Oversize rocks bridge the inlet of a jaw crusher, and the plant then stands still while someone clears them. We supply crushing plants to quarries and mines, and we need a fixed hydraulic rock breaker for them: a slewing boom on a pedestal, with a hydraulic hammer at its end. It stands on concrete beside the inlet, draws rocks apart and breaks them. The operator must be able to work well away from the crusher.

Many sites are remote, so the breaking point must be changed there with hand tools and a hoist. The machine lives outdoors in stone dust, rain, falling stones and constant shock. It is a middle-priced product: downtime costs our customers more than the machine, but rivals are close.

The maker is a heavy-equipment firm. It has cutting, forming, welding, machining, gear, hydraulic and paint shops, and suppliers of castings, forgings, mouldings, heat treatment and standard components.

| Need | Target or limit |
|---|---|
| Yearly volume | 60 |
| Working surface | 1.2 m below the mounting face |
| Radius covered there with the hammer upright | 2.8 to 5.6 m |
| Greatest radius there, hammer stretched out | at least 7.2 m |
| Load at the hammer's point, besides the hammer | 250 kg |
| Slewing | full circle, 18 deg/s |
| Blow | at least 1.2 kJ, 500 a minute |
| Oil supply, from an existing power unit | 250 bar, 90 L/min |
| Electrical supply | 24 V DC, 10 A |
| Installed mass, without power unit and concrete | at most 5.2 t |
| Base on the concrete, supply lines apart | at most 1.8 m square |
| Burst hose, lost power or emergency stop | the arm stays where it is |
| Protection of the electrical parts | IP64 |

**Design reasoning**

### What the reach and the load ask for

The surface lies 1.2 m down, and the hammer must stand upright on it from 2.8 to 5.6 m. Two links do this: a boom of 3,985 mm and a dipper of 2,210 mm between pins. The dipper's cylinder lets it come within 31 degrees of the boom's line and fold to 152. The distance from boom foot to hammer pivot then runs from 2,270 to 5,987 mm.

I take the hammer as 700 kg. With everything stretched out level, the moments are:

- **Boom foot:** (700 × 7.0 + 250 × 8.2 + 1,540 × 3.4) × 9.81 = about 120 kN m. The last term is the arm itself.
- **Elbow:** (700 × 3.2 + 250 × 4.45 + 640 × 1.4) × 9.81 = about 42 kN m.

### Choosing the arm's layout

| Choice | Taken | Alternative | Why it loses |
|---|---|---|---|
| Slewing | toothed ring and pinion | one cylinder on a lever | it can't pass dead centre, so it turns less than half a circle |
| Boom | curved box, its belly 481 mm above the line between its pins | straight box, equally deep (about 540 mm) | its belly hangs 270 mm below that line, over the crusher's rim |
| Lifting | two 90 mm cylinders outside the boom | one in the middle, about 127 mm bore | it must cut the belly at the bend to reach its pin |
| Tilting | cylinder, side links and H-link: 142 degrees | the same cylinder straight onto a 450 mm lever | 113 degrees, so less curl for raking |
| Blow | oil and nitrogen | oil alone | about 0.7 kJ |
| Oil to the turret | rotary union | hoses up the middle | they wind up, and need a turn stop |

### Four axes against their loads

**Slew.** The moving inertia is about 73,000 kg m². Reaching 18 deg/s in 2 s takes 73,000 × 0.314 / 2 = 11.5 kN m. A 50 cm³ motor at 180 bar gives 143 N m in theory. Through 29 × 72/14 = 149:1, at about 80% efficiency, that is 17 kN m. The spring-applied brake holds 160 × 149 = 24 kN m. At 18 deg/s the motor takes 22 L/min.

**Boom.** At 220 bar the two cylinders push 280 kN. In the stretched case their lever is 567 mm, which gives 159 kN m against 120. The top of the range is worse: the lever falls to 386 mm, giving 108 kN m against about 93.

**Dipper.** Lifting uses the rod side, on its least lever of 255 mm when stretched. Bore 125 and rod 70 give 8,423 mm² × 22 MPa × 0.255 m = 47 kN m against 42. A 110 mm bore would give only 32.

**Tilt.** Bore 80, rod 55. I estimate 205 bar at its worst place. The oil trapped in its end cushion may reach about 660 bar, so this barrel has an 11 mm wall.

All strokes end on cushions: a tapered spear or sleeve enters a floating ring, and the trapped oil leaves by a notch.

### Carrying the moment into the concrete

At the 250 bar relief, on the cylinders' greatest lever, the boom can put 318 kN × 0.589 m = 187 kN m into the turret. On the slewing ring's inner circle of 24 M20 bolts that is 4 × 187 / (24 × 0.648) = 48 kN each, well under their preload of about 170 kN. Below it, a drum and a bolted foot joint stand on a 1,600 mm frame with twelve M24 anchors. Their hold isn't shown: the pull on each has to be worked out and checked against the site's concrete.

The foot pin is 70 mm. Its two bronze bushes each bear over about 70 mm, so 318 kN presses them with 32 MPa.

### Getting 1.2 kJ from 90 L/min

Supply pressure always acts on the striker's lower shoulder (95 on 85 mm). A spool puts it on the larger upper one (95 on 80) for the blow. At 160 bar the difference, 648 mm², gives 10.4 kN. Nitrogen at 18 bar on the 80 mm end adds 9 kN. Over 70 mm that is about 1.4 kJ.

A cycle uses (1,414 + 648) mm² × 70 mm = 0.144 L, so 90 L/min gives about 620 blows. An accumulator covers the peak flow, and an oil cushion stops the striker in a blank blow.

Sharp corners in the cylinder's hardened bore may crack in the quench, and with 195 bar in the galleries and constant shock such a crack could burst the cylinder. So the oil galleries have 3 mm radii at their roots, and the leak groove and the sleeve's bore 1.2 mm. The seal grooves, the cushion's floor and the sleeve flange's seat have room for only 0.4 mm. Where drillings break into the bore, their edges are rounded by hand before hardening. After grinding, every cylinder is magnetised both along and round its bore and searched for cracks with fluorescent powder; a cracked one is scrapped.

The cell floats in a welded box between nylon liners. The tool hangs on two cross retainers behind one lock pin, so it comes out with a drift and a hoist.

### Making sixty a year

Sixty machines don't repay large casting patterns, so the structure is plate.

| Family | Material | Process | What it asks of the shape |
|---|---|---|---|
| Base frame | S355 tube, 120 × 120 × 10 | sawn, welded | square ends |
| Turret, boom, dipper, links, hammer box | S355 plate | cut, rolled or bent, welded | flat pieces; bores finished after welding |
| Ring and foot seats | S355 | milled after welding | 4 mm of stock, and a pilot |
| Pins | 42CrMo4 | hardened, ground | plain bars with drillings |
| Bushes | phosphor bronze | turned | flange and bore in one chucking |
| Cylinders | S355, C45 rods, cast iron glands | honed tube, turned, welded | butt-welded caps and eyes |
| Hammer heads, valve body | 42CrMo4 | sawn, bored, drilled | square blocks |
| Hammer cylinder, striker, spool | 16MnCr5 | machined, case hardened, ground | grinding stock; in the cylinder's bore, rounded corners |
| Pinion | 42CrMo4 | teeth milled, hardened | round roots |
| Liners and rear pads; bottom pad and damper | PA6; polyurethane (TPU) | cut from sheet, damper turned | flat shapes |

Bought: slewing ring, gearbox, brake, motor, rotary union with slip ring, valves, radio receiver, stop button, accumulator, seals and fittings.

### Oil, current and stopping

Supply enters the drum and rises through the union to a five-section valve behind the cheeks. Six hoses arch over the boom's foot to steel pipes on its back. Further hoses take up the motion at the joints. DN12 bends to 90 mm radius or more, DN19 to 120.

Each cylinder carries its holding valve on a clamped band, joined by steel pipe, so a burst hose can't drop the arm. Either stop button, or loss of radio, opens a dump valve; the holding valves then shut and the slew brake sets. At most five of the nine coils work at a time; with the dump valve they draw 6 × 1.2 = 7.2 A.

### Assembly and service

1. Anchor the frame; bolt on pedestal, union and ring.
2. Lower the turret and bolt it from below; fit slew drive and valves.
3. Pin on boom, lift cylinders, dipper, then the other cylinders and the links.
4. Stack the hammer from its front head up, lower it into its box, bolt on the bracket and hang it.
5. Connect hoses, flush, charge with nitrogen and test.

A hatch in the deck reaches the union. A hole beside it reaches the inner ring's bolts one by one.

### Check against the brief

| Target | Verdict |
|---|---|
| 60 a year | not shown: no piece needs large tooling, but the shops' hours for five a month have to be added up |
| Upright, 2.8 to 5.6 m | met: 2.53 to 6.25 m, 1.2 m down |
| Stretched, 7.2 m | met: 60 + √(8,241² − 2,340²) = 7.96 m |
| 250 kg at the point | to be tested; tilt is closest, about 205 of 220 bar; if the weighed hammer takes it past 220, that cylinder needs a wider bore |
| Full circle, 18 deg/s | met by calculation |
| 1.2 kJ, 500 a minute | to be tested; estimated 1.4 kJ and 620 |
| 250 bar, 90 L/min | met by rating: valve and union take 250 bar; slew motor and hammer have lower reliefs, 210 and 195 bar |
| 24 V, 10 A | met: 7.2 A for the coils and 0.5 A for the stop loop leave 2.3 A for the receiver |
| 5.2 t | met: 4.6 t estimated, to be weighed |
| 1.8 m square | met: 1.6 m |
| Arm stays put | to be tested for creep |
| IP64 | to be tested; receiver IP65, stop button IP66, supply plug IP67; coils and slip ring have no rating yet, and must be ordered to IP64 |
| Tool change on site | met: one lock pin, two retainers |
| Operator away from the crusher | to be tested: radio control, whose range depends on the site |
| Middle price | not costed: parts and hours must be priced against rivals |
| Dust, rain, falling stones, shock | not shown: fatigue of the arm's welds and the hammer cylinder's 0.4 mm corners must be calculated; guards for the valves and for the hoses of turret and arm aren't in the model yet |

These weak spots stay open:

- With the dipper folded, the hammer can meet the boom before the tilt stroke ends. There are no position sensors; a stop or sensor must be added that halts the tilt in time.
- A port relief holds the dipper's push to 180 bar. The buyer must say what pull draws the rocks apart.
- The inner ring's bolt heads pass 3.5 mm under the turning deck. How much of that the ring's wear and the deck's bending take is to be calculated before release.

design.py (build123d, millimetres) builds the pieces and their assembly, and ends with product, the parts list, where each made piece names the folder of its shop programs. Its other words: bodies: what moves as one, the first standing still; joins: how the copies of a body hold; joints: a tree, each at 0 in the pose drawn; stops: copies that meet at the end of a range; loops: pins that close a linkage; couples: gears, screws, belts and cables; cables: drawn only; order: each copy with the way it comes from, and how far; show: about six seconds of the product at work; stands: false if it is held, hung or bolted down; mounted: what a wall, door or bench holds; digs: goes into the ground; yearly: how many are made in a year; spec: the ratings, loads, sizes and flows of such a product; drives: what moves each axis; tools: tool points with their payload; unit: two parts of one bought reducer or screw. Part 1 of 5:

FILE: design.py
"""Pedestal rock breaker: a slewing turret, curved boom, dipper and boxed hydraulic hammer on a steel base frame."""

import math
from collections import defaultdict, namedtuple
from itertools import pairwise

from build123d import *

# Heights count from the top of the site's concrete plinth, which isn't drawn; SITE lifts the machine onto it.
# Points of the arm are (outward, up) in its middle plane. Each link has a frame of its own, with x along it,
# y toward its upper or outer side and z across the arm.

UP = (Align.CENTER, Align.CENTER, Align.MIN)
Drilled = namedtuple("Drilled", "at along d depth thread pitch", defaults=(0, 0))  # thread: its length, if d is tapped
Ram = namedtuple("Ram", "bore tube rod closed stroke head cap screw eye")  # closed: pin to pin; head: from the base pin to the gland's face; cap: its length; screw: the piston's
Eye = namedtuple("Eye", "radius neck base_width rod_width")  # neck: from the pin to the weld; widths: of the neck, on the cap and on the rod
COARSE = {6: 1, 8: 1.25, 10: 1.5, 12: 1.75, 16: 2, 20: 2.5, 24: 3, 30: 3.5}


# ---------------------------------------------------------------- geometry helpers
def polar(length, angle, centre=(0, 0)):
    return centre[0] + length * math.cos(math.radians(angle)), centre[1] + length * math.sin(math.radians(angle))


def heading(a, b):
    return math.degrees(math.atan2(b[1] - a[1], b[0] - a[0]))


def carried(point, origin, angle):
    """Where a point of a link lies when the link stands at origin, turned by angle."""
    return polar(math.hypot(*point), angle + heading((0, 0), point), origin)


def corner(a, b, opposite):
    """The angle of a triangle between its sides a and b."""
    return math.degrees(math.acos((a * a + b * b - opposite * opposite) / (2 * a * b)))


def apex(a, from_a, b, from_b):
    """The point at these distances from a and b, left of the line from a to b."""
    return polar(from_a, heading(a, b) + corner(from_a, math.dist(a, b), from_b), a)


def path(points, closed=False):
    """Straights and arcs. (x, y) is a corner; (x, y, r) is a circle that the line passes round, turning left if r > 0."""
    stops = [(Vector(*p[:2]), p[2] if len(p) > 2 else 0) for p in points]
    straights, edges = [], []
    for (a, ra), (b, rb) in pairwise(stops + stops[:closed]):
        ahead = (b - a).normalized().rotate(Axis.Z, math.degrees(math.asin((ra - rb) / (b - a).length)))
        right = Vector(ahead.Y, -ahead.X)
        straights.append((a + right * ra, b + right * rb, ahead))
    for (start, end, ahead), following in zip(straights, [*straights[1:], straights[0] if closed else None]):
        edges.append(Edge.make_line(start, end))
        if following and (following[0] - end).length > 1e-6:
            edges.append(Edge.make_tangent_arc(end, ahead, following[0]))
    return Wire(edges)


def along(points, distance, left=0):
    """The place at a distance along a path and to its left, with x ahead."""
    line = path(points)
    ahead = line.tangent_at(distance / line.length)
    return Location(line.position_at(distance / line.length), heading((0, 0), tuple(ahead))) * Pos(0, left)


def xy(place):
    return tuple(place.position)[:2]


def outline(points):
    return Face(path(points, closed=True))


def beside(points, left):
    """The path that runs at a distance to the left of another."""
    ends = [xy(along(points, distance, left)) for distance in (0, path(points).length)]
    return [ends[0], *((x, y, r - left) for x, y, r in points[1:-1]), ends[1]]


def backward(points):
    return [(*p[:2], *(-r for r in p[2:])) for p in reversed(points)]


def band(points, thickness):
    """The section of a bent plate that lies to the left of a path."""
    return outline([*points, *backward(beside(points, thickness))])


def bolt_circle(diameter, count, centre=(0, 0)):
    return [polar(diameter / 2, (k + 0.5) * 360 / count, centre) for k in range(count)]


def square(x, y):
    return [(sx * x, sy * y) for sx in (-1, 1) for sy in (-1, 1)]


def sides(frame, distance):
    """A round piece on each side of the arm, its z pointing outward."""
    return [frame * Rot(180, 0, 0) * Pos(0, 0, distance), frame * Pos(0, 0, distance)]


def pair(frame, distance, thickness):
    """A plate on each side of the arm, its inner face at the distance."""
    return [frame * Pos(0, 0, -distance - thickness), frame * Pos(0, 0, distance)]


def across(a, b, thickness):
    """A plate that stands across the arm on the line from a to b."""
    return Location(((a[0] + b[0]) / 2, (a[1] + b[1]) / 2), heading(a, b)) * Rot(90, 0, 0) * Pos(0, 0, -thickness / 2)


def facing(at, out):
    """A place with its z along out."""
    return Plane(at, z_dir=out).location


def mouth(hole):
    return facing(hole.at, -Vector(hole.along))


def drill_size(hole):
    """Diameter and depth of the drilling: a thread's core hole runs on three pitches, unless its depth is given."""
    pitch = hole.pitch or COARSE.get(hole.d, 0)
    return (hole.d - pitch, hole.depth or hole.thread + 3 * pitch) if hole.thread else (hole.d, hole.depth)


# ---------------------------------------------------------------- features
def rounds(start, *steps, mode=Mode.ADD):
    """Diameters on the z axis, one above the other: (diameter, z where it ends)."""
    for diameter, end in steps:
        with Locations((0, 0, start)):
            Cylinder(diameter / 2, end - start, align=UP, mode=mode)
        start = end


def bores(start, *steps):
    rounds(start, *steps, mode=Mode.SUBTRACT)


def taper(start, end, first, last, mode=Mode.ADD):
    """A cone on the z axis, from its first diameter to its last."""
    with Locations((0, 0, start)):
        Cone(first / 2, last / 2, end - start, align=UP, mode=mode)


def hexagon(flats, start, end, mode=Mode.ADD):
    extrude(Face(Wire.make_polygon([(*polar(flats / math.sqrt(3), 60 * k), start) for k in range(6)])), end - start, mode=mode)


def lead_in(part, size, *heights):
    """Chamfers the round edges at these heights."""
    chamfer([e for e in part.edges().filter_by(GeomType.CIRCLE) if any(abs(e.center().Z - z) < 1e-6 for z in heights)], size)


def circles(part, *places):
    """The round edges at these (diameter, z)."""
    return [e for e in part.edges().filter_by(GeomType.CIRCLE) if any(math.dist((2 * e.radius, e.arc_center.Z), place) < 1e-6 for place in places)]


def drill(holes, point=True):
    """Drilled and tapped holes, with the drill's point."""
    cuts = []
    for hole in holes:
        diameter, depth = drill_size(hole)
        core = diameter / 2
        wall = [(hole.d / 2, 0), (hole.d / 2, hole.thread), (core, hole.thread)] if hole.thread else [(core, 0)]
        section = outline([(0, 0), *wall, (core, depth), (0, depth + point * core / math.tan(math.radians(59)))])
        cuts.append(facing(hole.at, hole.along) * Solid.revolve(Plane.XZ * section, 360, Axis.Z))
    if cuts:
        add(cuts, mode=Mode.SUBTRACT)


def downward(places, z, d, depth, thread=0):
    return [Drilled((x, y, z), (0, 0, -1), d, depth, thread) for x, y in places]


def sunk(hole):
    """The port, moved down to the floor of its spot face."""
    return hole._replace(at=tuple(Vector(hole.at) + Vector(hole.along) * SPOT_DEPTH), depth=max(hole.depth - SPOT_DEPTH, 0))


def spot_faces(*ports):
    for hole in ports:
        with Locations(mouth(hole)):
            Cylinder(hole.d / 2 + SPOT_RIM, 5, align=UP, mode=Mode.SUBTRACT)


def plate(shape, thickness, cut=(), holes=()):
    """A flat plate with round cut-outs (x, y, diameter) and drilled holes."""
    with BuildPart() as part:
        with BuildSketch():
            add(shape)
            for x, y, diameter in cut:
                with Locations((x, y)):
                    Circle(diameter / 2, mode=Mode.SUBTRACT)
        extrude(amount=thickness)
        drill(holes)
    return part.part


def butt_plate(shape, thickness, seams, cut=()):
    """A plate that is bevelled on both faces along its seams."""
    middles = [((a[0] + b[0]) / 2, (a[1] + b[1]) / 2) for a, b in seams]
    with BuildPart() as part:
        add(plate(shape, thickness, cut))
        chamfer([e for e in part.edges() if any(math.dist(tuple(e.center())[:2], middle) < 1e-3 for middle in middles)], BUTT_BEVEL)
    return part.part


def oblong(length, width):
    return Face.make_rect(length, width)


def disc(diameter):
    return Face(Wire.make_circle(diameter / 2))


def bent_plate(points, thickness, width):
    with BuildPart() as part:
        with BuildSketch():
            add(band(points, thickness))
        extrude(amount=width / 2, both=True)
    return part.part


def sleeve(outside, bore, length, edge=0, holes=()):
    with BuildPart() as part:
        Cylinder(outside / 2, length, align=UP)
        Hole(bore / 2)
        if edge:
            lead_in(part, edge, 0, length)
        drill(holes)
    return part.part


def bent_pipe(points, size):
    with BuildPart() as part:
        with BuildLine() as line:
            FilletPolyline(points, radius=PIPE_BEND)
        with BuildSketch(Plane(points[0], z_dir=Vector(points[1]) - Vector(points[0]))):
            Circle(size / 2)
            Circle(size / 2 - PIPE_WALL, mode=Mode.SUBTRACT)
        sweep(path=line.wire())
    return part.part


# ---------------------------------------------------------------- axes and links
FRAME_TURN = 75
FOOT = (60, 1140)
BOOM_LENGTH, BOOM_ANGLE = 3985, 28.5
DIPPER_LENGTH, DIPPER_ANGLE = 2210, -115
SIDE_LINK, H_LINK, BRACKET_PITCH = 450, 380, 380
TOOL_OFFSET = 200  # the tool's axis lies outward of the hammer's pivot
LIFT_BASE = (415, 670)  # on the turret
LIFT_PIN, DIPPER_BASE = (1690, 755), (2268, 970)  # on the boom
HEEL_PIN, TILT_BASE, LINK_PIVOT = (-490, 180), (330, 495), (1890, 45)  # on the dipper
SMALL_EYE, LARGE_EYE = Eye(53, 85, 75, 60), Eye(70, 100, 110, 70)  # the large one lies between its lugs
LIFT_RAM = Ram(bore=90, tube=108, rod=60, closed=1385, stroke=870, head=1280, cap=60, screw=24, eye=SMALL_EYE)
DIPPER_RAM = Ram(bore=125, tube=145, rod=70, closed=1500, stroke=910, head=1380, cap=135, screw=30, eye=LARGE_EYE)  # a long cap keeps the barrel within the lathe's length
TILT_RAM = Ram(bore=80, tube=102, rod=55, closed=1245, stroke=750, head=1140, cap=60, screw=24, eye=SMALL_EYE)  # its wall bears the 660 bar that its head's cushion can trap
LIFT_SIDE = 237  # each lift cylinder's distance from the middle plane

TIP = polar(BOOM_LENGTH, BOOM_ANGLE, FOOT)
WRIST = polar(DIPPER_LENGTH, DIPPER_ANGLE, TIP)
BRACKET_PIN = polar(BRACKET_PITCH, 0, WRIST)
ROCKER = carried(LINK_PIVOT, TIP, DIPPER_ANGLE)
KNUCKLE = apex(ROCKER, SIDE_LINK, BRACKET_PIN, H_LINK)

FRAME = Rot(0, 0, FRAME_TURN)
ARM = Plane((0, 0, 0), x_dir=(-1, 0, 0), z_dir=(0, 1, 0)).location
BOOM = ARM * Location(FOOT, BOOM_ANGLE)
DIPPER = ARM * Location(TIP, DIPPER_ANGLE)
LINK = ARM * Location(ROCKER, heading(ROCKER, KNUCKLE))
COUPLER = ARM * Location(KNUCKLE, heading(KNUCKLE, BRACKET_PIN))
BRACKET = ARM * Pos(WRIST)

# ---------------------------------------------------------------- base frame and pedestal
WELD_GAP = 0.4  # a cut hole is this much wider than the boss that is welded into it
FRAME_SIZE, BEAM, BEAM_WALL = 1600, 120, 10
FRAME_INSIDE, INNER_BEAMS = FRAME_SIZE - 2 * BEAM, 380
CROSS_BEAM, FRAME_TIE = 2 * INNER_BEAMS - BEAM, FRAME_INSIDE / 2 - INNER_BEAMS - BEAM / 2
ANCHOR_LUG, ANCHOR_PLATE, ANCHOR_INSET, ANCHOR_TOP, ANCHOR_ROD = 190, 30, 55, 100, 200
FLOOR_ROD = 130  # eight more anchors stand low in the frame's bays
PLATE, ARM_PLATE = 30, 25  # the heavy plate of base and turret, and of fork, bracket and hammer
BASE_PLATE, RISER = 760, 35
DRUM, DRUM_WALL, DRUM_HEIGHT = 650, 20, 115
FLANGE, FLANGE_BORE = 790, 570
FOOT_BOLTS, FOOT_WASHER, FOOT_BOLT = bolt_circle(740, 32), (44, 21, 8), 70  # the washers are DIN 7349
RING_PLATE, SEAT_STOCK, PILOT_PLAY = 50, 4, 0.2  # both seats of the slewing ring are milled after welding, and each leaves a pilot
FOOT_PLATE, FOOT_PILOT, PILOT_GROOVE = 35, 600, (560, 5)  # so are both faces of the foot's joint, which stay bare; groove: inner diameter, depth
FOOT_RIM = FOOT_PLATE - SEAT_STOCK
SEAT_Z = BEAM + PLATE + RISER
FOOT_Z = SEAT_Z + FOOT_RIM
DRUM_Z = FOOT_Z + FOOT_RIM
TOP_Z = DRUM_Z + DRUM_HEIGHT
HOLDING_HOLE = 7  # to screw a plate down while its seat is milled
TOP_FLANGE, TOP_PLATE = 690, RING_PLATE - SEAT_STOCK
PORT_Z, PORT_ANGLES, SOCKET_ANGLE = 65, (-18, 10), 45  # supply ports in the drum
PORT_BOSS, PORT_LENGTH = 45, 56
HOSE_GUARD, GUARD_WALL, GUARD_SIDE, GUARD_BEND, GUARD_DROOP, GUARD_LEG = 110, 6, -400, 160, 55, 190  # round the supply lines, where they cross the frame's edge
SMALL_PORT, LARGE_PORT, RAM_PORT = (22, 1.5), (27, 2), (18, 1.5)  # ISO 9974-1 ports: a stud's soft ring seals on a flat, machined face
STUD_LENGTHS, SPOT_DEPTH, SPOT_RIM = {22: 14, 27: 16}, 1, 6  # ISO 9974-2 studs, and the wide spot face

# Four-point ball slewing ring with inner teeth, and its drive
RING, RACEWAY, RING_HEIGHT, RING_STEP, RING_BALL = 836, 720, 90, 20, 30
INNER_PILOT, OUTER_SEAT = 606, RACEWAY - 10  # the inner ring's centring recess, and the inner edge of the deck's seat
INNER_CIRCLE, RING_NIPPLES = 648, (60, 120)
RING_BOLT, RING_THREAD, RING_DRILL = 120, 34, 38  # the bolts' length; depths of their blind holes in top flange and deck, which end short of the drum's and the cheeks' welds
INNER_BOLTS, OUTER_BOLTS = bolt_circle(INNER_CIRCLE, 24), bolt_circle(792, 24)
MODULE, RING_TEETH, PINION_TEETH, SHIFT, BACKLASH, GEARBOX_RATIO = 8, 72, 14, 0.5, 0.5, 29
PINION_WIDTH, SPLINE, SPLINE_PLAY, OUTPUT_SHAFT = 85, (60, 54, 12), 0.15, 70  # spline: outside, root, teeth
RING_Z = TOP_Z + TOP_PLATE
DECK_Z = RING_Z + RING_STEP + RING_HEIGHT - SEAT_STOCK
PINION_Z = RING_Z + 7
DRIVE_X = MODULE * (RING_TEETH - PINION_TEETH) / 2

# ---------------------------------------------------------------- turret
DECK, DECK_PLATE, SKIRT_HEIGHT, SKIRT_WALL = 905, RING_PLATE, 76, 8
DECK_TOP = DECK_Z + DECK_PLATE
CHEEK_SIDE, CHEEK_REAR = 151, -255
CHEEK_OUT = CHEEK_SIDE + PLATE
CHEEK = [(CHEEK_REAR, DECK_TOP), (400, DECK_TOP), (*LIFT_BASE, 75), (335, 755), (*FOOT, 95), (-70, 1165, 70), (CHEEK_REAR + 60, 1065, 60)]
LIFTING_HOLE, CABLE_HOLE = (-85, 1175, 42), (-25, 655, 40)
HAND_HOLE, HAND_SLOT = (-150, 975, 50), (-150, 1060, 80, 50)  # between the gussets
LUG = 20  # plate of lugs, links, gussets and rails
GUSSETS = (80, 200)
GUSSET = [(0, 0), (150, 0), (150, 20), (30, 520), (0, 520)]
FRONT_X, FRONT_HEIGHT, MANIFOLD_Z = -270, 310, 800
RAIL_BOTTOM, RAIL_TOP, RAIL_LENGTH = 965, 1080, 470
RAIL_SIDE = CHEEK_SIDE + 2
TRAY_X, TRAY, TRAY_PLATE = 575, (300, 2 * (RAIL_SIDE + LUG + 7)), 10
TRAY_SCREWS, BANK_SCREWS = square(120, RAIL_SIDE + LUG / 2), square(55, 125)
STOP_AT, STOP_BOX, STOP_EARS = (-570, 1025), (72, 72, 60), 46  # the stop button, on the far rail beside the hand levers
RECEIVER_AT, RECEIVER_EARS, LID_SEAM = (100, 905), 85, 46
RECEIVER_SCREWS = [(RECEIVER_AT[0] + s * RECEIVER_EARS, RECEIVER_AT[1]) for s in (-1, 1)]
CHEEK_BOSS, CHEEK_BOSS_FACE, KEEPER_PLATE, KEEPER_DROP = 130, 12, 12, 27
KEEPER_SCREWS = [(-28, -46), (28, -46)]
GEARBOX_SPIGOT, GEARBOX_FLANGE, GEARBOX_HEIGHT, BRAKE_HEIGHT = 180, 22, 200, 70
GEARBOX_SCREWS, BRAKE_SCREWS, MOTOR_SCREWS = bolt_circle(234, 8), bolt_circle(140, 4), [(-53, 0), (53, 0)]
DRIVE_SEAT = (272, 40)  # diameter, thickness
MOTOR_FLANGE, MOTOR_SPLINE, MOTOR_PILOT, BRAKE_PILOT, PILOT_DEPTH = 15, (25, 21, 6), 82.55, 100, 7  # the motor's pilot is SAE A
UNION_SCREWS, UNION_FLANGE, UNION_BODY, UNION_SPINDLE, UNION_FLATS = bolt_circle(205, 4), 16, 170, 100, 80
UNION_HEIGHT, UNION_PLAY = 175, 1
HATCH_X, HATCH, COVER, COVER_PLATE = -75, (260, 244, 40), (336, 276), 12  # the way in to the union, its hoses and the ring's teeth
COVER_SCREWS = [(HATCH_X + x, y) for x, y in square(150, 90)]
COVER_SPLIT = -math.sqrt(UNION_SPINDLE**2 - UNION_FLATS**2) / 2  # where the spindle's flats end
SPANNER_HOLE = (-INNER_CIRCLE / 2, 0, 65)  # slewing brings each bolt of the inner ring under it
DRIVE = Pos(DRIVE_X, 0, DECK_TOP)
BRAKE = DRIVE * Pos(0, 0, GEARBOX_HEIGHT)
MOTOR = BRAKE * Pos(0, 0, BRAKE_HEIGHT)
UNION = Pos(0, 0, DRUM_Z)
BANK = Pos(TRAY_X, 0, RAIL_TOP + TRAY_PLATE)
MANIFOLD = Plane((FRONT_X, 0, MANIFOLD_Z), x_dir=(0, -1, 0), z_dir=(-1, 0, 0)).location
MANIFOLD_SIZE, MANIFOLD_SCREWS = (180, 90, 75), [(-75, 0), (75, 0)]
MANIFOLD_WAYS = [(22, -22, 55), (52, 22, 25)]  # each gallery: its two outlets from the middle, its height and its depth
BANK_PITCH, BANK_HEIGHT, BANK_PORTS = 50, 105, (-35, 35)
BANK_SECTIONS = {name: (k - 2.5) * BANK_PITCH for k, name in enumerate(("inlet", "lift", "slew", "dipper", "tilt", "hammer"))}

# ---------------------------------------------------------------- pin joints
PIN, MAIN_PIN, PIN_PLAY, PIN_END = 60, 70, 0.2, 2  # a bush's bore closes by about 0.07 when it is pressed in
BUSH, MAIN_BUSH, BUSH_PRESS = 70, 82, 0.08  # seats of the bronze bushes
BUSH_LENGTH, MAIN_BUSH_LENGTH, GREASE_GROOVE = 70, 80, 6
BUSH_FLANGE, SEAL_WIDTH, SIDE_PLAY = 7, 4, 1
EYE_HALF, PIVOT_HALF = 35, 110  # half widths over the bushes' flanges
EYE_WIDTH, PIVOT_WIDTH = 2 * (EYE_HALF - BUSH_FLANGE), 2 * (PIVOT_HALF - BUSH_FLANGE)
FOOT_HALF = CHEEK_SIDE - SIDE_PLAY
BOSS, BOSS_LENGTH, TIP_BOSS, TIP_BOSS_LENGTH = 100, 56, 120, 74
COLLAR, COLLAR_LENGTH, CROSS_HOLE, CROSS_INSET = 84, 30, 13, 15
LIFT_INNER, LIFT_OUTER = LIFT_SIDE - EYE_HALF - SIDE_PLAY, LIFT_SIDE + EYE_HALF + SIDE_PLAY
EYE_LUGS, PIVOT_LUGS = EYE_HALF + SIDE_PLAY, PIVOT_HALF + SIDE_PLAY  # inner faces of the bosses that hold a pin
LUG_INSET, LUG_RADIUS = 3, 68
LIFT_LOCKS = {"lift": CHEEK_SIDE - CROSS_INSET, "knee": LIFT_INNER - CROSS_INSET}  # bolts through these pins and their bosses
PIN_HALVES = {"eye": EYE_LUGS + BOSS_LENGTH + PIN_END, "link": PIVOT_LUGS + BOSS_LENGTH + PIN_END, "tip": PIVOT_LUGS + TIP_BOSS_LENGTH + PIN_END,
              **dict.fromkeys(LIFT_LOCKS, LIFT_OUTER + COLLAR_LENGTH + PIN_END), "foot": CHEEK_OUT + CHEEK_BOSS_FACE + 2 * KEEPER_PLATE}
GREASE_OFFSET = 16  # a grease way runs in from each end of a pin, past the cross bolt, to a bush's groove; cylinder eyes have their own nipples
GREASE_OUTLETS = {"link": PIVOT_HALF - BUSH_LENGTH / 2, "tip": PIVOT_HALF - MAIN_BUSH_LENGTH / 2, "foot": FOOT_HALF - MAIN_BUSH_LENGTH / 2}

# ---------------------------------------------------------------- boom
BOOM_HALF, BOOM_WEB, BOOM_FLANGE, BOOM_WIDTH = 125, 15, 20, 296  # half: to the side plates' inner faces
FOOT_BOSS = 148
KNEE, BELLY_BEND = (1637, 262, -740), (1689, -1099, -1600)
BACK = [polar(FOOT_BOSS / 2, 91), KNEE, (3680, 221)]  # inner faces of the top and bottom plates
BELLY = [polar(FOOT_BOSS / 2, -35), BELLY_BEND, (3600, 29)]
SEAMS = [(145, 140), (1090, 1070), (2880, 2495), (3980, 3560)]  # butt welds of the sides, along back and belly
BAFFLES, BAFFLE_PLATE = [(1160, 1140), (2810, 2425), (4060, 3660)], 8  # the last closes the box behind the fork
BUTT_BEVEL = 6.5  # on both faces of one plate at each seam: the sides are welded through from both faces while they lie flat
ANGLE, ANGLE_WALL, ANGLE_LENGTH, ANGLE_STARTS = 25, 4, 760, [(220, 220), (3030, 2650)]  # backing of the corner welds
FORK_SIDE, KNEE_SPIGOT, KNEE_TUBE = 120, 120, 140
SIDE_PADS, SIDE_PAD = [(1875, 895), (1905, 625)], (25, 12)  # tapped pads ahead of the knee
DISTRIBUTOR_AT, DISTRIBUTOR_SIZE, DISTRIBUTOR_SCREWS = 400, (100, 50, 32), [(-40, 0), (40, 0)]  # the grease distributor, along the back
LINE_END, DISTRIBUTOR_OUTLETS = 14, {"foot": (-1, 15), "knee": (1, 19), "tip": (1, 6.5)}  # each pair: its end, and how far from the middle
PIPE_WALL, PIPE_BEND, PIPE_HEIGHT, CLAMP_GAP, CAP_HEIGHT = 2.5, 75, 38, 1, 26
PIPE_LEG = 150  # it leaves 60 straight past the bend, over twice the length of a union's nut
PIPES = {"dipper": (80, 20, 590, 1930), "tilt": (118, 20, 660, 4250), "hammer": (157, 25, 710, 4350)}  # side, size, from, to along the back
CLAMP_WEB, CLAMP_BOLTS = 9, (99, 136)
KNEE_START, KNEE_END = (sum(e.length for e in path(BACK).edges()[:k]) for k in (1, 2))
WIDE_CLAMPS, TWIN_CLAMPS = (900, (KNEE_START + KNEE_END) / 2), (2830, 3480, 4180)

# ---------------------------------------------------------------- dipper, links and bracket
DIPPER_HALF, DIPPER_PLATE, DIPPER_WIDTH = 77, 15, 196
NOSE_BOSS, PIVOT_BOSS, NOSE = 130, 140, (DIPPER_LENGTH, 0)
HEEL_CORNER = (-402, 330)
DIPPER_FRONT = [HEEL_CORNER, (-85, 348, -100), polar(NOSE_BOSS / 2, 112, NOSE)]  # inner faces of the outer and inner plates
DIPPER_BACK = [polar(NOSE_BOSS / 2, -125, NOSE), (0, 0, -90), (-270, 235, -135), HEEL_CORNER]
NOSE_SEAM = (2210, 440)  # along front and back
WEAR_BAR, WEAR_BAR_START, WEAR_BARS = (34, 10), 45, {"Wear bar": (640, (-64, 64)), "Long wear bar": (715, (0,))}  # width, thickness; each kind: its length and its places
SCALLOP, SCALLOP_PITCH = (40, 5), 75  # length, depth: the edges are hollowed between their stitch welds
DIPPER_CLAMPS, DIPPER_PIPE_INSET, SINGLE_BOLTS = (1310, 1600), 48, 22
LINK_BAR = 84
H_EYE = 2 * EYE_HALF + 5  # middle of each of the H-link's upper eyes
H_SIDE, H_WEB = H_EYE - LUG / 2, (150, 12)
BRACKET_DROP, BRACKET_SIDE = 180, PIVOT_LUGS + LUG_INSET
BRACKET_RIBS, BRACKET_WALL = (-113, 227), (65, 15)
HAMMER_FLANGE, FLANGE_PLATE = (640, 372), 20
HAMMER_BOLTS = [(x, y) for x in (-285, -170, -57, 57, 170, 285) for y in (-160, 160)]

# ---------------------------------------------------------------- cylinders, along z from the base pin
NECK_BEVEL, NIPPLE_ANGLE = EYE_WIDTH / 2 - 1, 135  # each neck is welded through from both faces; the nipple lies where a pull bends the ring least
CAP_SPIGOT, CAP_FLOOR, STOP_RIM, ROOT_FACE = 10, 20, (7, 2), 1.5  # rim: width, height
HEAD_RISE, HEAD_LENGTH, HEAD_SOCKET, HEAD_THREAD, HEAD_PORT, GLAND_HEAD = 11, 120, 15, 36, 52, 45
LAND_DEPTH, BORE_LEAD = 1.5, (1, 4)  # the barrel's end is turned true to its bore; the lead-in for seals: depth, length
PISTON_SOCKET, PISTON_GAP, PISTON_SEAL, SEAL_DEPTH, GUIDE_RING = 20, 0.3, (30, 42.5), 7.5, (8, 23)  # the second guide ring lies as far from the other end
PISTON_SCREWS = {24: (90, 40), 30: (100, 50)}  # length, and how much of it is in the rod
# End cushions: a tapered spear or sleeve enters a floating ring, which the trapped oil presses on its seat; the oil then leaves by a notch in the ring.
# Oil that comes in lifts the ring, and passes through its holes to the whole piston.
SPEAR, CUSHION_SLEEVE, SLEEVE_WALL, CUSHION_TAPER, CUSHION_PLAY, SPIGOT_PLAY = 35, 30, 4, (0.2, 15), 0.08, 0.08  # taper: depth, length
CUSHION_RING, RING_LIFT, RING_FLOAT, SEAT_GAP = 8, 2, 0.5, 2  # thickness; its play along and across; from spear or sleeve to the seat
CHECK_HOLE, CHECK_HOLES, CHECK_INSET = 5, 8, 6.5
THROTTLES = {48: (1, 0.8), 60: (2, 1.2), 63: (1, 1.2), 68: (1, 0.5), 78: (2, 1)}  # the notch's width and depth, by the ring's bore
STOP_COLLAR = (6, 2)  # the piston stops on the head's ring with a collar round its sleeve: width, height
CIRCLIP, CIRCLIP_GROOVE, CIRCLIPS = (5, 2.5), 2.65, {70: 73, 82: 85.5}  # DIN 472: mean width and thickness; the groove's width, and its diameter by the bore
CIRCLIP_Z = 2  # from the cap's shoulder
CAP_SEAT = CIRCLIP_Z - RING_LIFT - CUSHION_RING
WIPER_GROOVE, WIPER_MOUTH, WIPER_RIM, WIPER_HEIGHT = (8, 5), 5.5, 2, 8  # housing to ISO 6195 A: groove and mouth over the rod's diameter; the lip stands 1 clear of the face
WIPER, ROD_SEAL = (GLAND_HEAD - WIPER_RIM - WIPER_GROOVE[1], GLAND_HEAD - WIPER_RIM), (GLAND_HEAD - 30, GLAND_HEAD - 20)  # from the gland's shoulder
GLAND_NOSE, GLAND_PORT, NOSE_RING, GLAND_RING = HEAD_SOCKET + RING_LIFT + CUSHION_RING - HEAD_LENGTH, HEAD_PORT - HEAD_LENGTH, -89.5, -52
GLAND_LAND, GLAND_PLAY, GLAND_CORD, CORD_GROOVE = 6, 0.1, 4, (3.2, 5)  # land: from an O-ring to the port's groove; groove: depth, width
PISTON_GROOVE = (2.4, 4)  # for the O-ring round the rod: depth, width
BACK_UP = 1.5  # a back-up ring widens each of these grooves behind its O-ring, and the piston's on both sides
NOSE_LAND = NOSE_RING + BACK_UP + GLAND_LAND
ROD_LEAD = (0.45, 4)  # the lead-in for the seals: depth, length
BAND_WALL, BAND_EAR, BAND_SLIT, EAR_ANGLE = 10, (20, 32), 3, -45
VALVE_Z, VALVE_SIZE, VALVE_RISE, VALVE_SCREWS, VALVE_PORTS = 345, (96, 42, 100), 16, 30, 31  # the valve and its pipes count from the cap's foot
FEED_PIPE, FEED_SOCKET, BANJO = 16, 12, 36
FEED_RISE = VALVE_RISE + VALVE_SIZE[1] / 2
CAP_PORT_Z, CAP_SPOT, HEAD_SPOT, SPOT_FACE = 30, 3, 2, RAM_PORT[0] + 2 * SPOT_RIM

# ---------------------------------------------------------------- hammer, z from the front head's foot, x toward the turret
BODY, BODY_CORNER, LINER, LINER_PLAY, BOX_PLATE = 210, 25, 9.5, 1, 15  # the liners are skimmed to size from 10 mm sheet
BOX_IN = BODY / 2 + LINER_PLAY + LINER
BOX_OUT = BOX_IN + BOX_PLATE
BOX_TOP, PAD, POCKET = 1305, 25, 183  # pocket: the back plate steps out round the valve body
BOX_SIDE = [(-145, -PAD), (145, -PAD), (145, 520), (208, 665), (208, 1170), (262, 1280), (262, BOX_TOP), (-255, BOX_TOP), (-255, 1280), (-145, 1120)]
STEP_FOOT, STEP_TOP = 505, 645
BOX_BACK = [(POCKET, BOX_TOP), (POCKET - 45, STEP_TOP, -45), (BOX_IN + 60, STEP_FOOT, 60), (BOX_IN, -PAD)]
BOX_WINDOWS = [(860, 190, 150), (1205, 125, 140)]  # height, width, length
BOX_RIBS = {"long": (0,), "short": (-113, 113)}
SOLE = (-200, 175, 2 * BOX_OUT + 10)
HAMMER = Pos(-WRIST[0] - TOOL_OFFSET, 0, WRIST[1] - BRACKET_DROP - ARM_PLATE - FLANGE_PLATE - BOX_TOP)
TOOL, TOOL_TIP, TOOL_POINT = 85, -715, 150
PLINTH = -HAMMER.position.Z - TOOL_TIP  # the tool's point touches the floor
SITE = Pos(0, 0, PLINTH)
# The percussion mechanism
CYLINDER_Z, GAS_HEAD_Z, BODY_TOP = 520, 1060, 1265
TIE_RODS, TIE_ROD, TIE_THREAD, DOWELS = square(58, 76), 24, 45, [(-85, 0), (85, 0)]
DOWEL_PLAY = 0.1  # the dowels are tight in the front head, and a slip fit in the cylinder
TIE_SHANK, TIE_FLATS, TIE_OVER, TIE_ENDS = 22, (17, 14), 46, (50, 60)  # flats: across, length; over the gas head; the two rolled threads
LIFTING_TAPS = [(0, -87), (0, 87)]  # for eye bolts, to lower the cell into its box
TOOL_SHOULDER, TOOL_TOP, TOOL_STUB, TOOL_TRAVEL, TOOL_PLAY = 205, 280, 70, 50, 0.5
RETAINER, RETAINER_Z, RETAINER_SIDE, RETAINER_LENGTH, LOCK_X, LOCK_PIN = 32, 160, 48, 140, 75, 16
RETAINER_PLAY, DRIFT = 0.3, 14
TOOL_FLATS, FLAT_RADIUS = 62, 20  # each flat runs out in a radius, which hangs on its retainer along a line
FLAT_AXIS = TOOL_FLATS / 2 + FLAT_RADIUS
FLAT_ENDS = (RETAINER_Z - TOOL_TRAVEL, RETAINER_Z - math.sqrt((FLAT_RADIUS - (RETAINER - RETAINER_PLAY) / 2) ** 2 - (FLAT_AXIS - RETAINER_SIDE) ** 2))
TOOL_BUSH, TOOL_PRESS, LOWER_BUSH, UPPER_BUSH, BUSH_COLLAR = 115, 0.09, 135, (180, 285), (135, 15)
PASTE_Z, PASTE_GROOVE, NIPPLE_POCKET = (105, 215), (10, 2), (22, 15)  # a sunk nipple for each bush; groove: width, depth
IMPACT_Z = TOOL_TOP + TOOL_TRAVEL
STRIKER_LOW, STRIKER_LAND, STRIKER_HIGH, STRIKER_PLAY, STRIKER_TOP = 85, 95, 80, 0.08, 1100
LOWER_LAND, UPPER_LAND, GALLERY = (705, 780), (840, 880), 110
GALLERIES = {"pressure": (700, 722), "pilot": (775, 787), "return": (807, 829), "drive": (941, 965)}
CUSHION, CUSHION_Z = STRIKER_LAND + 0.2, 664  # in a blank blow, oil trapped here stops the striker within 27 of the cushion's 36 mm
SLEEVE, SLEEVE_Z, SLEEVE_TOP, SLEEVE_LEAD, GAS_TOP = 120, GALLERIES["drive"][1], 1075, 1.5, 1230
SLEEVE_FLANGE, SLEEVE_PLAY, NIP = 150, 0.04, 0.3  # the flange stands proud of the cylinder by the nip, so the tie rods clamp it
FLANGE_Z, CYLINDER_TOP = GAS_HEAD_Z - 15, GAS_HEAD_Z - NIP
SLEEVE_FOOT = SLEEVE_Z + 0.5  # it stands clear of its bore's floor, so that the flange alone seats
LOWER_SEALS, UPPER_SEALS, SLEEVE_RINGS, SEAL_LENGTH, SEAL_SECTION = (545, 575), (1012, 1040), (978, 1018, 1067), 12, 15
STRIKER_WIPER = (CYLINDER_Z + WIPER_RIM, CYLINDER_Z + WIPER_RIM + WIPER_GROOVE[1])
LOWER_LEAK, UPPER_LEAK, LEAK_GROOVE, LEAK_WAY = (606, 618), (993, 1003), 105, 10  # grooves ahead of the oil seals, drained to the return
BLOCK_SIZE, BLOCK_Z, BLOCK_SIDE = (70, 150, 415), 675, 40
BLOCK_SCREWS = [(y, z) for y in (-62, 62) for z in (725, 860, 1020)]
OIL_PORTS = {"pressure": (-BLOCK_SIDE, 20), "pilot": (0, 8), "return": (BLOCK_SIDE, 14), "drive": (0, 22)}  # side, bore
PORT_RING = (25, 2.5)
SPOOL, SPOOL_PLAY, SPOOL_NECK, SPOOL_TRAVEL, SPOOL_STUB = 25, 0.03, (917, 964), 25, 5
SPOOL_FEED, SPOOL_DRAIN, SPOOL_HOLD, PILOT_VENT, HOLD_WAY = 982, 916, 1050, 836, 6
# A dashpot at each end: the spool's land closes the only way out of the oil ahead of it, all but a slit, and lands at under 1.5 m/s.
FOOT_SLIT, TOP_SLIT = 2, 1.5
PILOT, PILOT_TOP, PILOT_LAND = 32, 845, ((sum(GALLERIES["pilot"]) - OIL_PORTS["pilot"][1]) / 2 + FOOT_SLIT, 804)
SPOOL_TOP = SPOOL_HOLD + HOLD_WAY / 2 - TOP_SLIT - SPOOL_TRAVEL
SPOOL_GALLERY, BALANCE_GROOVES = (34, 22), (788, 796, 860, 875, 890, 975, 990, 1005, 1015)  # feed and drain pass all round the spool: diameter, width
STOP_HEAD, STOP_PLAY, STOP_CORD, STOP_GROOVE, STOP_RING = 6, 0.06, 3, (2.35, 4), 15  # head: thickness, and excess over the bore; groove: depth, width; ring: from the head's face
STOP_COVER, STOP_SCREWS = (66, 40), square(25, 11)
BLOCK_X, BLOCK_TOP = BODY / 2 + BLOCK_SIZE[0] / 2, BLOCK_Z + BLOCK_SIZE[2]
ROOT, WAIST_ROOT, SEAL_ROOT = 1.2, 3, 0.4  # radii in hardened pieces: at shoulders, in waists and galleries, and where a seal or another piece lies close
DAMPER, DAMPER_SEAT, DAMPER_SQUEEZE = 140, 8, 5
LINER_LEAD = 6
PEG, PEG_Z, PEG_PRESS = 20, 60, 0.1  # each nylon liner is pushed onto one peg, and is free to grow upward
# Two padded bars guide the gas head from behind, on both sides of the valve body's way in
GUIDE_Z, GUIDE_BAR, REAR_PAD, PAD_DOWELS, PAD_DOWEL, GAS_HEAD_CORNER = 1180, (55, 210), 20, (-50, 50), (8, 20, 13), 5  # dowel: diameter, length, and how much of it is in the bar


# ---------------------------------------------------------------- base frame and pedestal
def frame_tube(length):
    with BuildPart() as part:
        with BuildSketch():
            RectangleRounded(BEAM, BEAM, 1.5 * BEAM_WALL)
            RectangleRounded(BEAM - 2 * BEAM_WALL, BEAM - 2 * BEAM_WALL, 0.5 * BEAM_WALL, mode=Mode.SUBTRACT)
        extrude(amount=length / 2, both=True)
    return part.part


def make_end_beam():
    return frame_tube(FRAME_SIZE)


def make_long_beam():
    return frame_tube(FRAME_INSIDE)


def make_cross_beam():
    return frame_tube(CROSS_BEAM)


def make_frame_tie():
    return frame_tube(FRAME_TIE)


ANCHOR_HOLES = downward([(ANCHOR_INSET, ANCHOR_INSET)], ANCHOR_PLATE, 26, ANCHOR_PLATE + 2)


def make_anchor_lug():
    shape = outline([(0, 0), (ANCHOR_LUG, 0), (ANCHOR_LUG, 20), (20, ANCHOR_LUG), (0, ANCHOR_LUG)])
    return plate(shape, ANCHOR_PLATE, holes=ANCHOR_HOLES)


def make_base_plate():
    return plate(oblong(BASE_PLATE, BASE_PLATE), PLATE, cut=[(0, 0, FLANGE_BORE)])


def make_riser():
    return sleeve(DRUM, DRUM - 2 * DRUM_WALL, RISER)


SEAT_HOLES = downward(FOOT_BOLTS, FOOT_RIM, 20, 0, FOOT_RIM + 5)
SEAT_HOLDING = downward(bolt_circle((FLANGE_BORE + FOOT_PILOT) / 2, 4), FOOT_PLATE, HOLDING_HOLE, FOOT_PLATE + 2)


def make_seat_ring():
    with BuildPart() as part:
        rounds(0, (FLANGE, FOOT_RIM), (FOOT_PILOT - PILOT_PLAY, FOOT_PLATE))
        Hole(FLANGE_BORE / 2)
        drill(SEAT_HOLES + SEAT_HOLDING)
    return part.part


FOOT_HOLES = downward(FOOT_BOLTS, FOOT_PLATE, 22, FOOT_PLATE + 2) + downward(UNION_SCREWS, FOOT_PLATE, 12, 0, FOOT_PLATE + 4)


def foot_blank():
    with BuildSketch(mode=Mode.PRIVATE) as shape:
        Circle(FLANGE / 2)
        with GridLocations(0, 2 * 205, 1, 2):
            Circle(70, mode=Mode.SUBTRACT)
    return shape.sketch


def make_foot_flange():
    """A groove in its faced underside takes the seat ring's pilot. It is also the floor that the rotary union stands on, with two hand holes."""
    with BuildPart() as part:
        extrude(foot_blank(), FOOT_PLATE)
        for outside, depth in ((FLANGE, SEAT_STOCK), (FOOT_PILOT, SEAT_STOCK + PILOT_GROOVE[1])):
            add(sleeve(outside, PILOT_GROOVE[0], depth), mode=Mode.SUBTRACT)
        drill(FOOT_HOLES)
    return part.part


def radial(diameter, angle, z, d, depth, thread=0, pitch=0):
    return Drilled((*polar(diameter / 2, angle), z), (*polar(-1, angle), 0), d, depth, thread, pitch)


DRUM_HOLES = [*(radial(DRUM, angle, PORT_Z, PORT_BOSS, DRUM_WALL + 4) for angle in PORT_ANGLES), radial(DRUM, SOCKET_ANGLE, PORT_Z, 20, 0, DRUM_WALL + 4, 1.5)]


def make_drum():
    return sleeve(DRUM, DRUM - 2 * DRUM_WALL, DRUM_HEIGHT, holes=DRUM_HOLES)


PORT_BOSS_HOLES = [Drilled((0, 0, z), (0, 0, way), LARGE_PORT[0], PORT_LENGTH / 2 + 1, 20, LARGE_PORT[1]) for z, way in ((0, 1), (PORT_LENGTH, -1))]


def make_port_boss():
    with BuildPart() as part:
        rounds(0, (PORT_BOSS - 0.3, PORT_LENGTH))
        lead_in(part, 1, 0, PORT_LENGTH)
        drill(PORT_BOSS_HOLES)
    return part.part


TOP_HOLES = downward(INNER_BOLTS, TOP_PLATE, 20, RING_DRILL, RING_THREAD)
TOP_HOLDING = downward(bolt_circle((FLANGE_BORE + INNER_PILOT) / 2, 4), RING_PLATE, HOLDING_HOLE, RING_PLATE + 2)


def make_top_flange():
    with BuildPart() as part:
        rounds(0, (TOP_FLANGE, TOP_PLATE), (INNER_PILOT - PILOT_PLAY, RING_PLATE))
        Hole(FLANGE_BORE / 2)
        drill(TOP_HOLES + TOP_HOLDING)
    return part.part


# ---------------------------------------------------------------- slewing ring and drive
def involute(teeth, inner, outer, thinner, round_root=False):
    """The outline of a shifted 20 degree gear whose flanks run between two radii, with a tooth on +x."""
    pressure, pitch = math.radians(20), MODULE * teeth / 2
    base = pitch * math.cos(pressure)
    half = (math.pi * MODULE / 2 + 2 * SHIFT * MODULE * math.tan(pressure) - thinner) / (2 * pitch) + math.tan(pressure) - pressure
    radii = [inner + (outer - inner) * share for share in (0, 0.4, 1)]
    angles = [math.degrees(half - math.tan(a) + a) for a in (math.acos(base / r) for r in radii)]
    edges = []
    for k in range(teeth):
        turn, step = k * 360 / teeth, 360 / teeth
        rising, falling = ([polar(r, turn + side * a) for r, a in zip(radii, angles)] for side in (-1, 1))
        edges += [Edge.make_three_point_arc(*rising), Edge.make_line(rising[-1], falling[-1]), Edge.make_three_point_arc(*falling[::-1])]
        following = polar(inner, turn + step - angles[0])
        edges.append(Edge.make_tangent_arc(falling[0], edges[-1] % 1, following) if round_root else Edge.make_line(falling[0], following))
    return Face(Wire(edges))


def spline(outside, root, teeth, play=0):
    """A straight-flanked spline; the play comes off the shaft all round."""
    step, flank = 360 / teeth, math.degrees(play / root)
    tooth = ((root, flank - 0.3 * step), (outside, flank - 0.17 * step), (outside, 0.17 * step - flank), (root, 0.3 * step - flank))
    return outline([polar((d - play) / 2, k * step + angle) for k in range(teeth) for d, angle in tooth])


def make_inner_ring():
    pitch = MODULE * RING_TEETH / 2
    with BuildPart() as part:
        rounds(0, (RACEWAY - 2, RING_HEIGHT))
        with Locations((0, 0, (RING_HEIGHT + RING_STEP) / 2)):
            Torus(RACEWAY / 2, RING_BALL / 2 - 0.05)  # the row of balls
        extrude(involute(RING_TEETH, pitch - (0.75 - SHIFT) * MODULE, pitch + (1.25 + SHIFT) * MODULE, 0), RING_HEIGHT, (0, 0, 1), mode=Mode.SUBTRACT)
        bores(0, (INNER_PILOT, SEAT_STOCK + 1))
        drill(downward(INNER_BOLTS, RING_HEIGHT, 22, RING_HEIGHT), point=False)
    return part.part


RING_TAPS = [radial(RING, angle, RING_HEIGHT / 2, 10, 0, 8, 1) for angle in RING_NIPPLES]


def make_outer_ring():
    with BuildPart() as part:
        rounds(0, (RING, RING_HEIGHT))
        bores(0, (RACEWAY + 2, RING_HEIGHT))
        with Locations((0, 0, (RING_HEIGHT - RING_STEP) / 2)):
            Torus(RACEWAY / 2, RING_BALL / 2, mode=Mode.SUBTRACT)
        drill(downward(OUTER_BOLTS, RING_HEIGHT, 22, RING_HEIGHT) + RING_TAPS, point=False)
    return part.part


PINION_TIP, PINION_FLANK = MODULE * (PINION_TEETH + 2 + 2 * SHIFT), 106  # diameters between which the flanks run


def pinion_outline():
    """The module is too coarse for the hob: the teeth are milled, and have fully round roots."""
    return involute(PINION_TEETH, PINION_FLANK / 2, PINION_TIP / 2, BACKLASH, round_root=True)


def make_pinion():
    with BuildPart() as part:
        extrude(pinion_outline(), PINION_WIDTH, (0, 0, 1))
        extrude(spline(*SPLINE), PINION_WIDTH, (0, 0, 1), mode=Mode.SUBTRACT)
    return part.part


END_PLATE = 8


def make_pinion_plate():
    return plate(disc(SPLINE[0] + 20), END_PLATE, [(0, 0, 17.5)])


GEARBOX_TAPS = downward(BRAKE_SCREWS, GEARBOX_HEIGHT, 10, 0, 24)


def make_gearbox_case():
    with BuildPart() as part:
        rounds(-DECK_PLATE, (GEARBOX_SPIGOT - 0.2, 0), (270, GEARBOX_FLANGE), (170, 90), (195, 175), (170, GEARBOX_HEIGHT))
        lead_in(part, 3, -DECK_PLATE, GEARBOX_HEIGHT)
        bores(-DECK_PLATE, (OUTPUT_SHAFT + 0.1, 40), (110.2, GEARBOX_HEIGHT - 65), (60.2, GEARBOX_HEIGHT - 45), (40.1, GEARBOX_HEIGHT - PILOT_DEPTH), (BRAKE_PILOT, GEARBOX_HEIGHT))
        drill(downward(GEARBOX_SCREWS, GEARBOX_FLANGE, 17.5, GEARBOX_FLANGE) + GEARBOX_TAPS, point=False)
    return part.part


SHAFT_END = PINION_Z + 1 - DECK_TOP
SHAFT_TAP = Drilled((0, 0, SHAFT_END), (0, 0, 1), 16, 0, 36)


def make_gearbox_output():
    shoulder = PINION_Z + PINION_WIDTH - DECK_TOP
    with BuildPart() as part:
        rounds(shoulder, (OUTPUT_SHAFT, 40.1), (110, GEARBOX_HEIGHT - 65.1))
        extrude(Pos(0, 0, SHAFT_END) * spline(*SPLINE, SPLINE_PLAY), shoulder - SHAFT_END, (0, 0, 1))
        drill([SHAFT_TAP])
    return part.part


def make_gearbox_input():
    with BuildPart() as part:
        rounds(GEARBOX_HEIGHT - 64.9, (60, GEARBOX_HEIGHT - 45.1), (40, GEARBOX_HEIGHT - 1))
        extrude(Pos(0, 0, GEARBOX_HEIGHT) * spline(*MOTOR_SPLINE), 35, (0, 0, -1), mode=Mode.SUBTRACT)
    return part.part


BRAKE_TAPS = downward(MOTOR_SCREWS, BRAKE_HEIGHT, 12, 0, 20)

def make_brake_case():
    with BuildPart() as part:
        rounds(0, (165, BRAKE_HEIGHT))
        lead_in(part, 3, 0, BRAKE_HEIGHT)
        rounds(1 - PILOT_DEPTH, (BRAKE_PILOT - 0.05, 0))
        bores(-PILOT_DEPTH, (40.1, 12), (110.2, 38), (40.1, BRAKE_HEIGHT - PILOT_DEPTH), (MOTOR_PILOT, BRAKE_HEIGHT))
        drill(downward(BRAKE_SCREWS, BRAKE_HEIGHT, 11, BRAKE_HEIGHT) + BRAKE_TAPS, point=False)
    return part.part


def make_brake_discs():
    with BuildPart() as part:
        rounds(1, (40, 12.1), (110, 37.9), (40, BRAKE_HEIGHT - PILOT_DEPTH - 1))
        extrude(spline(*MOTOR_SPLINE), BRAKE_HEIGHT, (0, 0, 1), mode=Mode.SUBTRACT)
    return part.part


def port(at, into, size):
    return Drilled(at, into, size[0], 0, STUD_LENGTHS[size[0]] + 3, size[1])


MOTOR_PORTS = [port((x, -66, 100), (0, 0, -1), SMALL_PORT) for x in (-22, 22)]


def make_motor_case():
    """An orbital motor on an SAE A two-bolt flange, with its counterbalance valve."""
    with BuildPart() as part:
        with BuildSketch():
            add(outline([(*MOTOR_SCREWS[0], 14), (0, 0, 44), (*MOTOR_SCREWS[1], 14), (0, 0, 44)]))
        extrude(amount=MOTOR_FLANGE)
        rounds(1 - PILOT_DEPTH, (MOTOR_PILOT - 0.05, 0))
        rounds(MOTOR_FLANGE, (76, 40), (84, 135))
        with Locations((0, -60, 45)):
            Box(80, 48, 55, align=UP)
        bores(-PILOT_DEPTH, (30.1, 70), (60.2, 110))
        drill(downward(MOTOR_SCREWS, MOTOR_FLANGE, 13.5, MOTOR_FLANGE) + MOTOR_PORTS, point=False)
    return part.part


def make_motor_shaft():
    with BuildPart() as part:
        rounds(0, (30, 70.1), (60, 109.9))
        extrude(spline(*MOTOR_SPLINE, SPLINE_PLAY), BRAKE_HEIGHT + 30, (0, 0, -1))
    return part.part


UNION_INLETS = [port((*polar(UNION_BODY / 2, angle), PORT_Z), (*polar(-1, angle), 0), LARGE_PORT) for angle in (-168, 160)]
UNION_OUTLETS = [port((*polar(UNION_SPINDLE / 2, -40), z - DRUM_Z), (*polar(-1, -40), 0), LARGE_PORT) for z in (630, 680)]
UNION_TOP = 770 - DRUM_Z


def make_union_body():
    with BuildPart() as part:
        rounds(0, (235, UNION_FLANGE), (UNION_BODY, UNION_HEIGHT))
        bores(20, (UNION_SPINDLE + 10.2, 40), (UNION_SPINDLE + 0.1, UNION_HEIGHT))
        drill(downward(UNION_SCREWS, UNION_FLANGE, 13.5, UNION_FLANGE) + UNION_INLETS, point=False)
    return part.part


def make_union_spindle():
    """Its flats are driven by a fork on the deck; the slip ring's cap is on top."""
    with BuildPart() as part:
        rounds(20.1, (UNION_SPINDLE + 10, 39.9), (UNION_SPINDLE, UNION_TOP - 55), (80, UNION_TOP))
        with Locations(*((0, side * (UNION_FLATS / 2 + 10), DECK_TOP - DRUM_Z - 5) for side in (-1, 1))):
            Box(UNION_SPINDLE, 20, COVER_PLATE + 10, align=UP, mode=Mode.SUBTRACT)
        drill(UNION_OUTLETS, point=False)
    return part.part


def hatch_plate(side, flats):
    """One of the two plates that close the hatch, notched round the union's spindle."""
    with BuildSketch() as notch:
        Circle(UNION_SPINDLE / 2 + 2 * UNION_PLAY)
        Rectangle(2 * UNION_SPINDLE, flats + 2 * UNION_PLAY, mode=Mode.INTERSECT)
    with BuildSketch() as shape:
        with Locations((HATCH_X, 0)):
            RectangleRounded(*COVER, 15)
        split(bisect_by=Plane((COVER_SPLIT + side * UNION_PLAY / 2, 0, 0), z_dir=(side, 0, 0)))
        add(notch.sketch, mode=Mode.SUBTRACT)
    return plate(shape.sketch, COVER_PLATE, [(x, y, 14) for x, y in COVER_SCREWS if side * (x - COVER_SPLIT) > 0])


def make_deck_cover():
    """It lifts straight out, clear of the union's hoses."""
    return hatch_plate(-1, UNION_BODY)


def make_union_fork():
    """It stays under the hoses, and turns the spindle by its flats."""
    return hatch_plate(1, UNION_FLATS)


# ---------------------------------------------------------------- turret
DECK_HOLES = [*(Drilled((x, y, SEAT_STOCK), (0, 0, 1), 20, RING_DRILL, RING_THREAD) for x, y in OUTER_BOLTS), *downward(COVER_SCREWS, DECK_PLATE, 12, DECK_PLATE + 2, 24)]


def deck_blank():
    with BuildSketch(mode=Mode.PRIVATE) as shape:
        Circle(DECK / 2)
        with Locations((HATCH_X, 0)):
            RectangleRounded(*HATCH, mode=Mode.SUBTRACT)
        for x, y, diameter in (SPANNER_HOLE, (DRIVE_X, 0, DRIVE_SEAT[0] + WELD_GAP)):
            with Locations((x, y)):
                Circle(diameter / 2, mode=Mode.SUBTRACT)
    return shape.sketch


def make_deck():
    """The outer ring lies in a shallow groove, whose outer wall centres it."""
    with BuildPart() as part:
        extrude(deck_blank(), DECK_PLATE)
        with BuildSketch():
            Circle((RING + PILOT_PLAY) / 2)
            Circle(OUTER_SEAT / 2, mode=Mode.SUBTRACT)
        extrude(amount=SEAT_STOCK, mode=Mode.SUBTRACT)
        drill(DECK_HOLES)
    return part.part


DRIVE_SEAT_HOLES = downward(GEARBOX_SCREWS, DRIVE_SEAT[1], 16, 0, DRIVE_SEAT[1] + 4)


def make_drive_seat():
    """A ring in the deck pilots the gearbox. It is faced and bored after welding, true to the slewing ring's groove."""
    with BuildPart() as part:
        rounds(0, DRIVE_SEAT)
        Hole(GEARBOX_SPIGOT / 2)
        chamfer(circles(part, (GEARBOX_SPIGOT, DRIVE_SEAT[1])), 1)
        drill(DRIVE_SEAT_HOLES)
    return part.part


SKIRT_HOLES = [radial(DECK, angle, SKIRT_HEIGHT + SEAT_STOCK - RING_HEIGHT / 2, 22, SKIRT_WALL + 4) for angle in RING_NIPPLES]  # for the grease gun


def make_skirt():
    return sleeve(DECK, DECK - 2 * SKIRT_WALL, SKIRT_HEIGHT, holes=SKIRT_HOLES)


CHEEK_HOLES = downward(RECEIVER_SCREWS, PLATE, 8, 0, PLATE + 3)


def make_cheek():
    with BuildSketch() as shape:
        add(outline(CHEEK))
        with Locations(HAND_SLOT[:2]):
            SlotOverall(*HAND_SLOT[2:], mode=Mode.SUBTRACT)
    return plate(shape.sketch, PLATE, [(*FOOT, CHEEK_BOSS + WELD_GAP), (*LIFT_BASE, BOSS + WELD_GAP), LIFTING_HOLE, CABLE_HOLE, HAND_HOLE], CHEEK_HOLES)


def make_gusset():
    return plate(outline(GUSSET), LUG)


FRONT_HOLES = downward(MANIFOLD_SCREWS, LUG, 10, 0, LUG + 3)


def make_front_plate():
    with BuildPart() as part:
        with BuildSketch():
            with Locations((0, DECK_TOP - MANIFOLD_Z)):
                Rectangle(2 * CHEEK_SIDE, FRONT_HEIGHT, align=(Align.CENTER, Align.MIN))
            RectangleRounded(60, 86, 15, mode=Mode.SUBTRACT)
        extrude(amount=LUG)
        drill(FRONT_HOLES)
    return part.part


RAIL_HOLES = [Drilled((-TRAY_X - x, RAIL_TOP, LUG / 2), (0, -1, 0), 10, 0, 20) for x, y in TRAY_SCREWS if y > 0]
RAIL_HOLES += downward([(STOP_AT[0] + side * STOP_EARS, STOP_AT[1]) for side in (-1, 1)], LUG, 6, 0, LUG + 2)


def make_shelf_rail():
    end = CHEEK_REAR - RAIL_LENGTH
    return plate(outline([(CHEEK_REAR, RAIL_BOTTOM), (CHEEK_REAR, RAIL_TOP), (end, RAIL_TOP), (end, RAIL_BOTTOM + 70), (end + 55, RAIL_BOTTOM)]), LUG, holes=RAIL_HOLES)
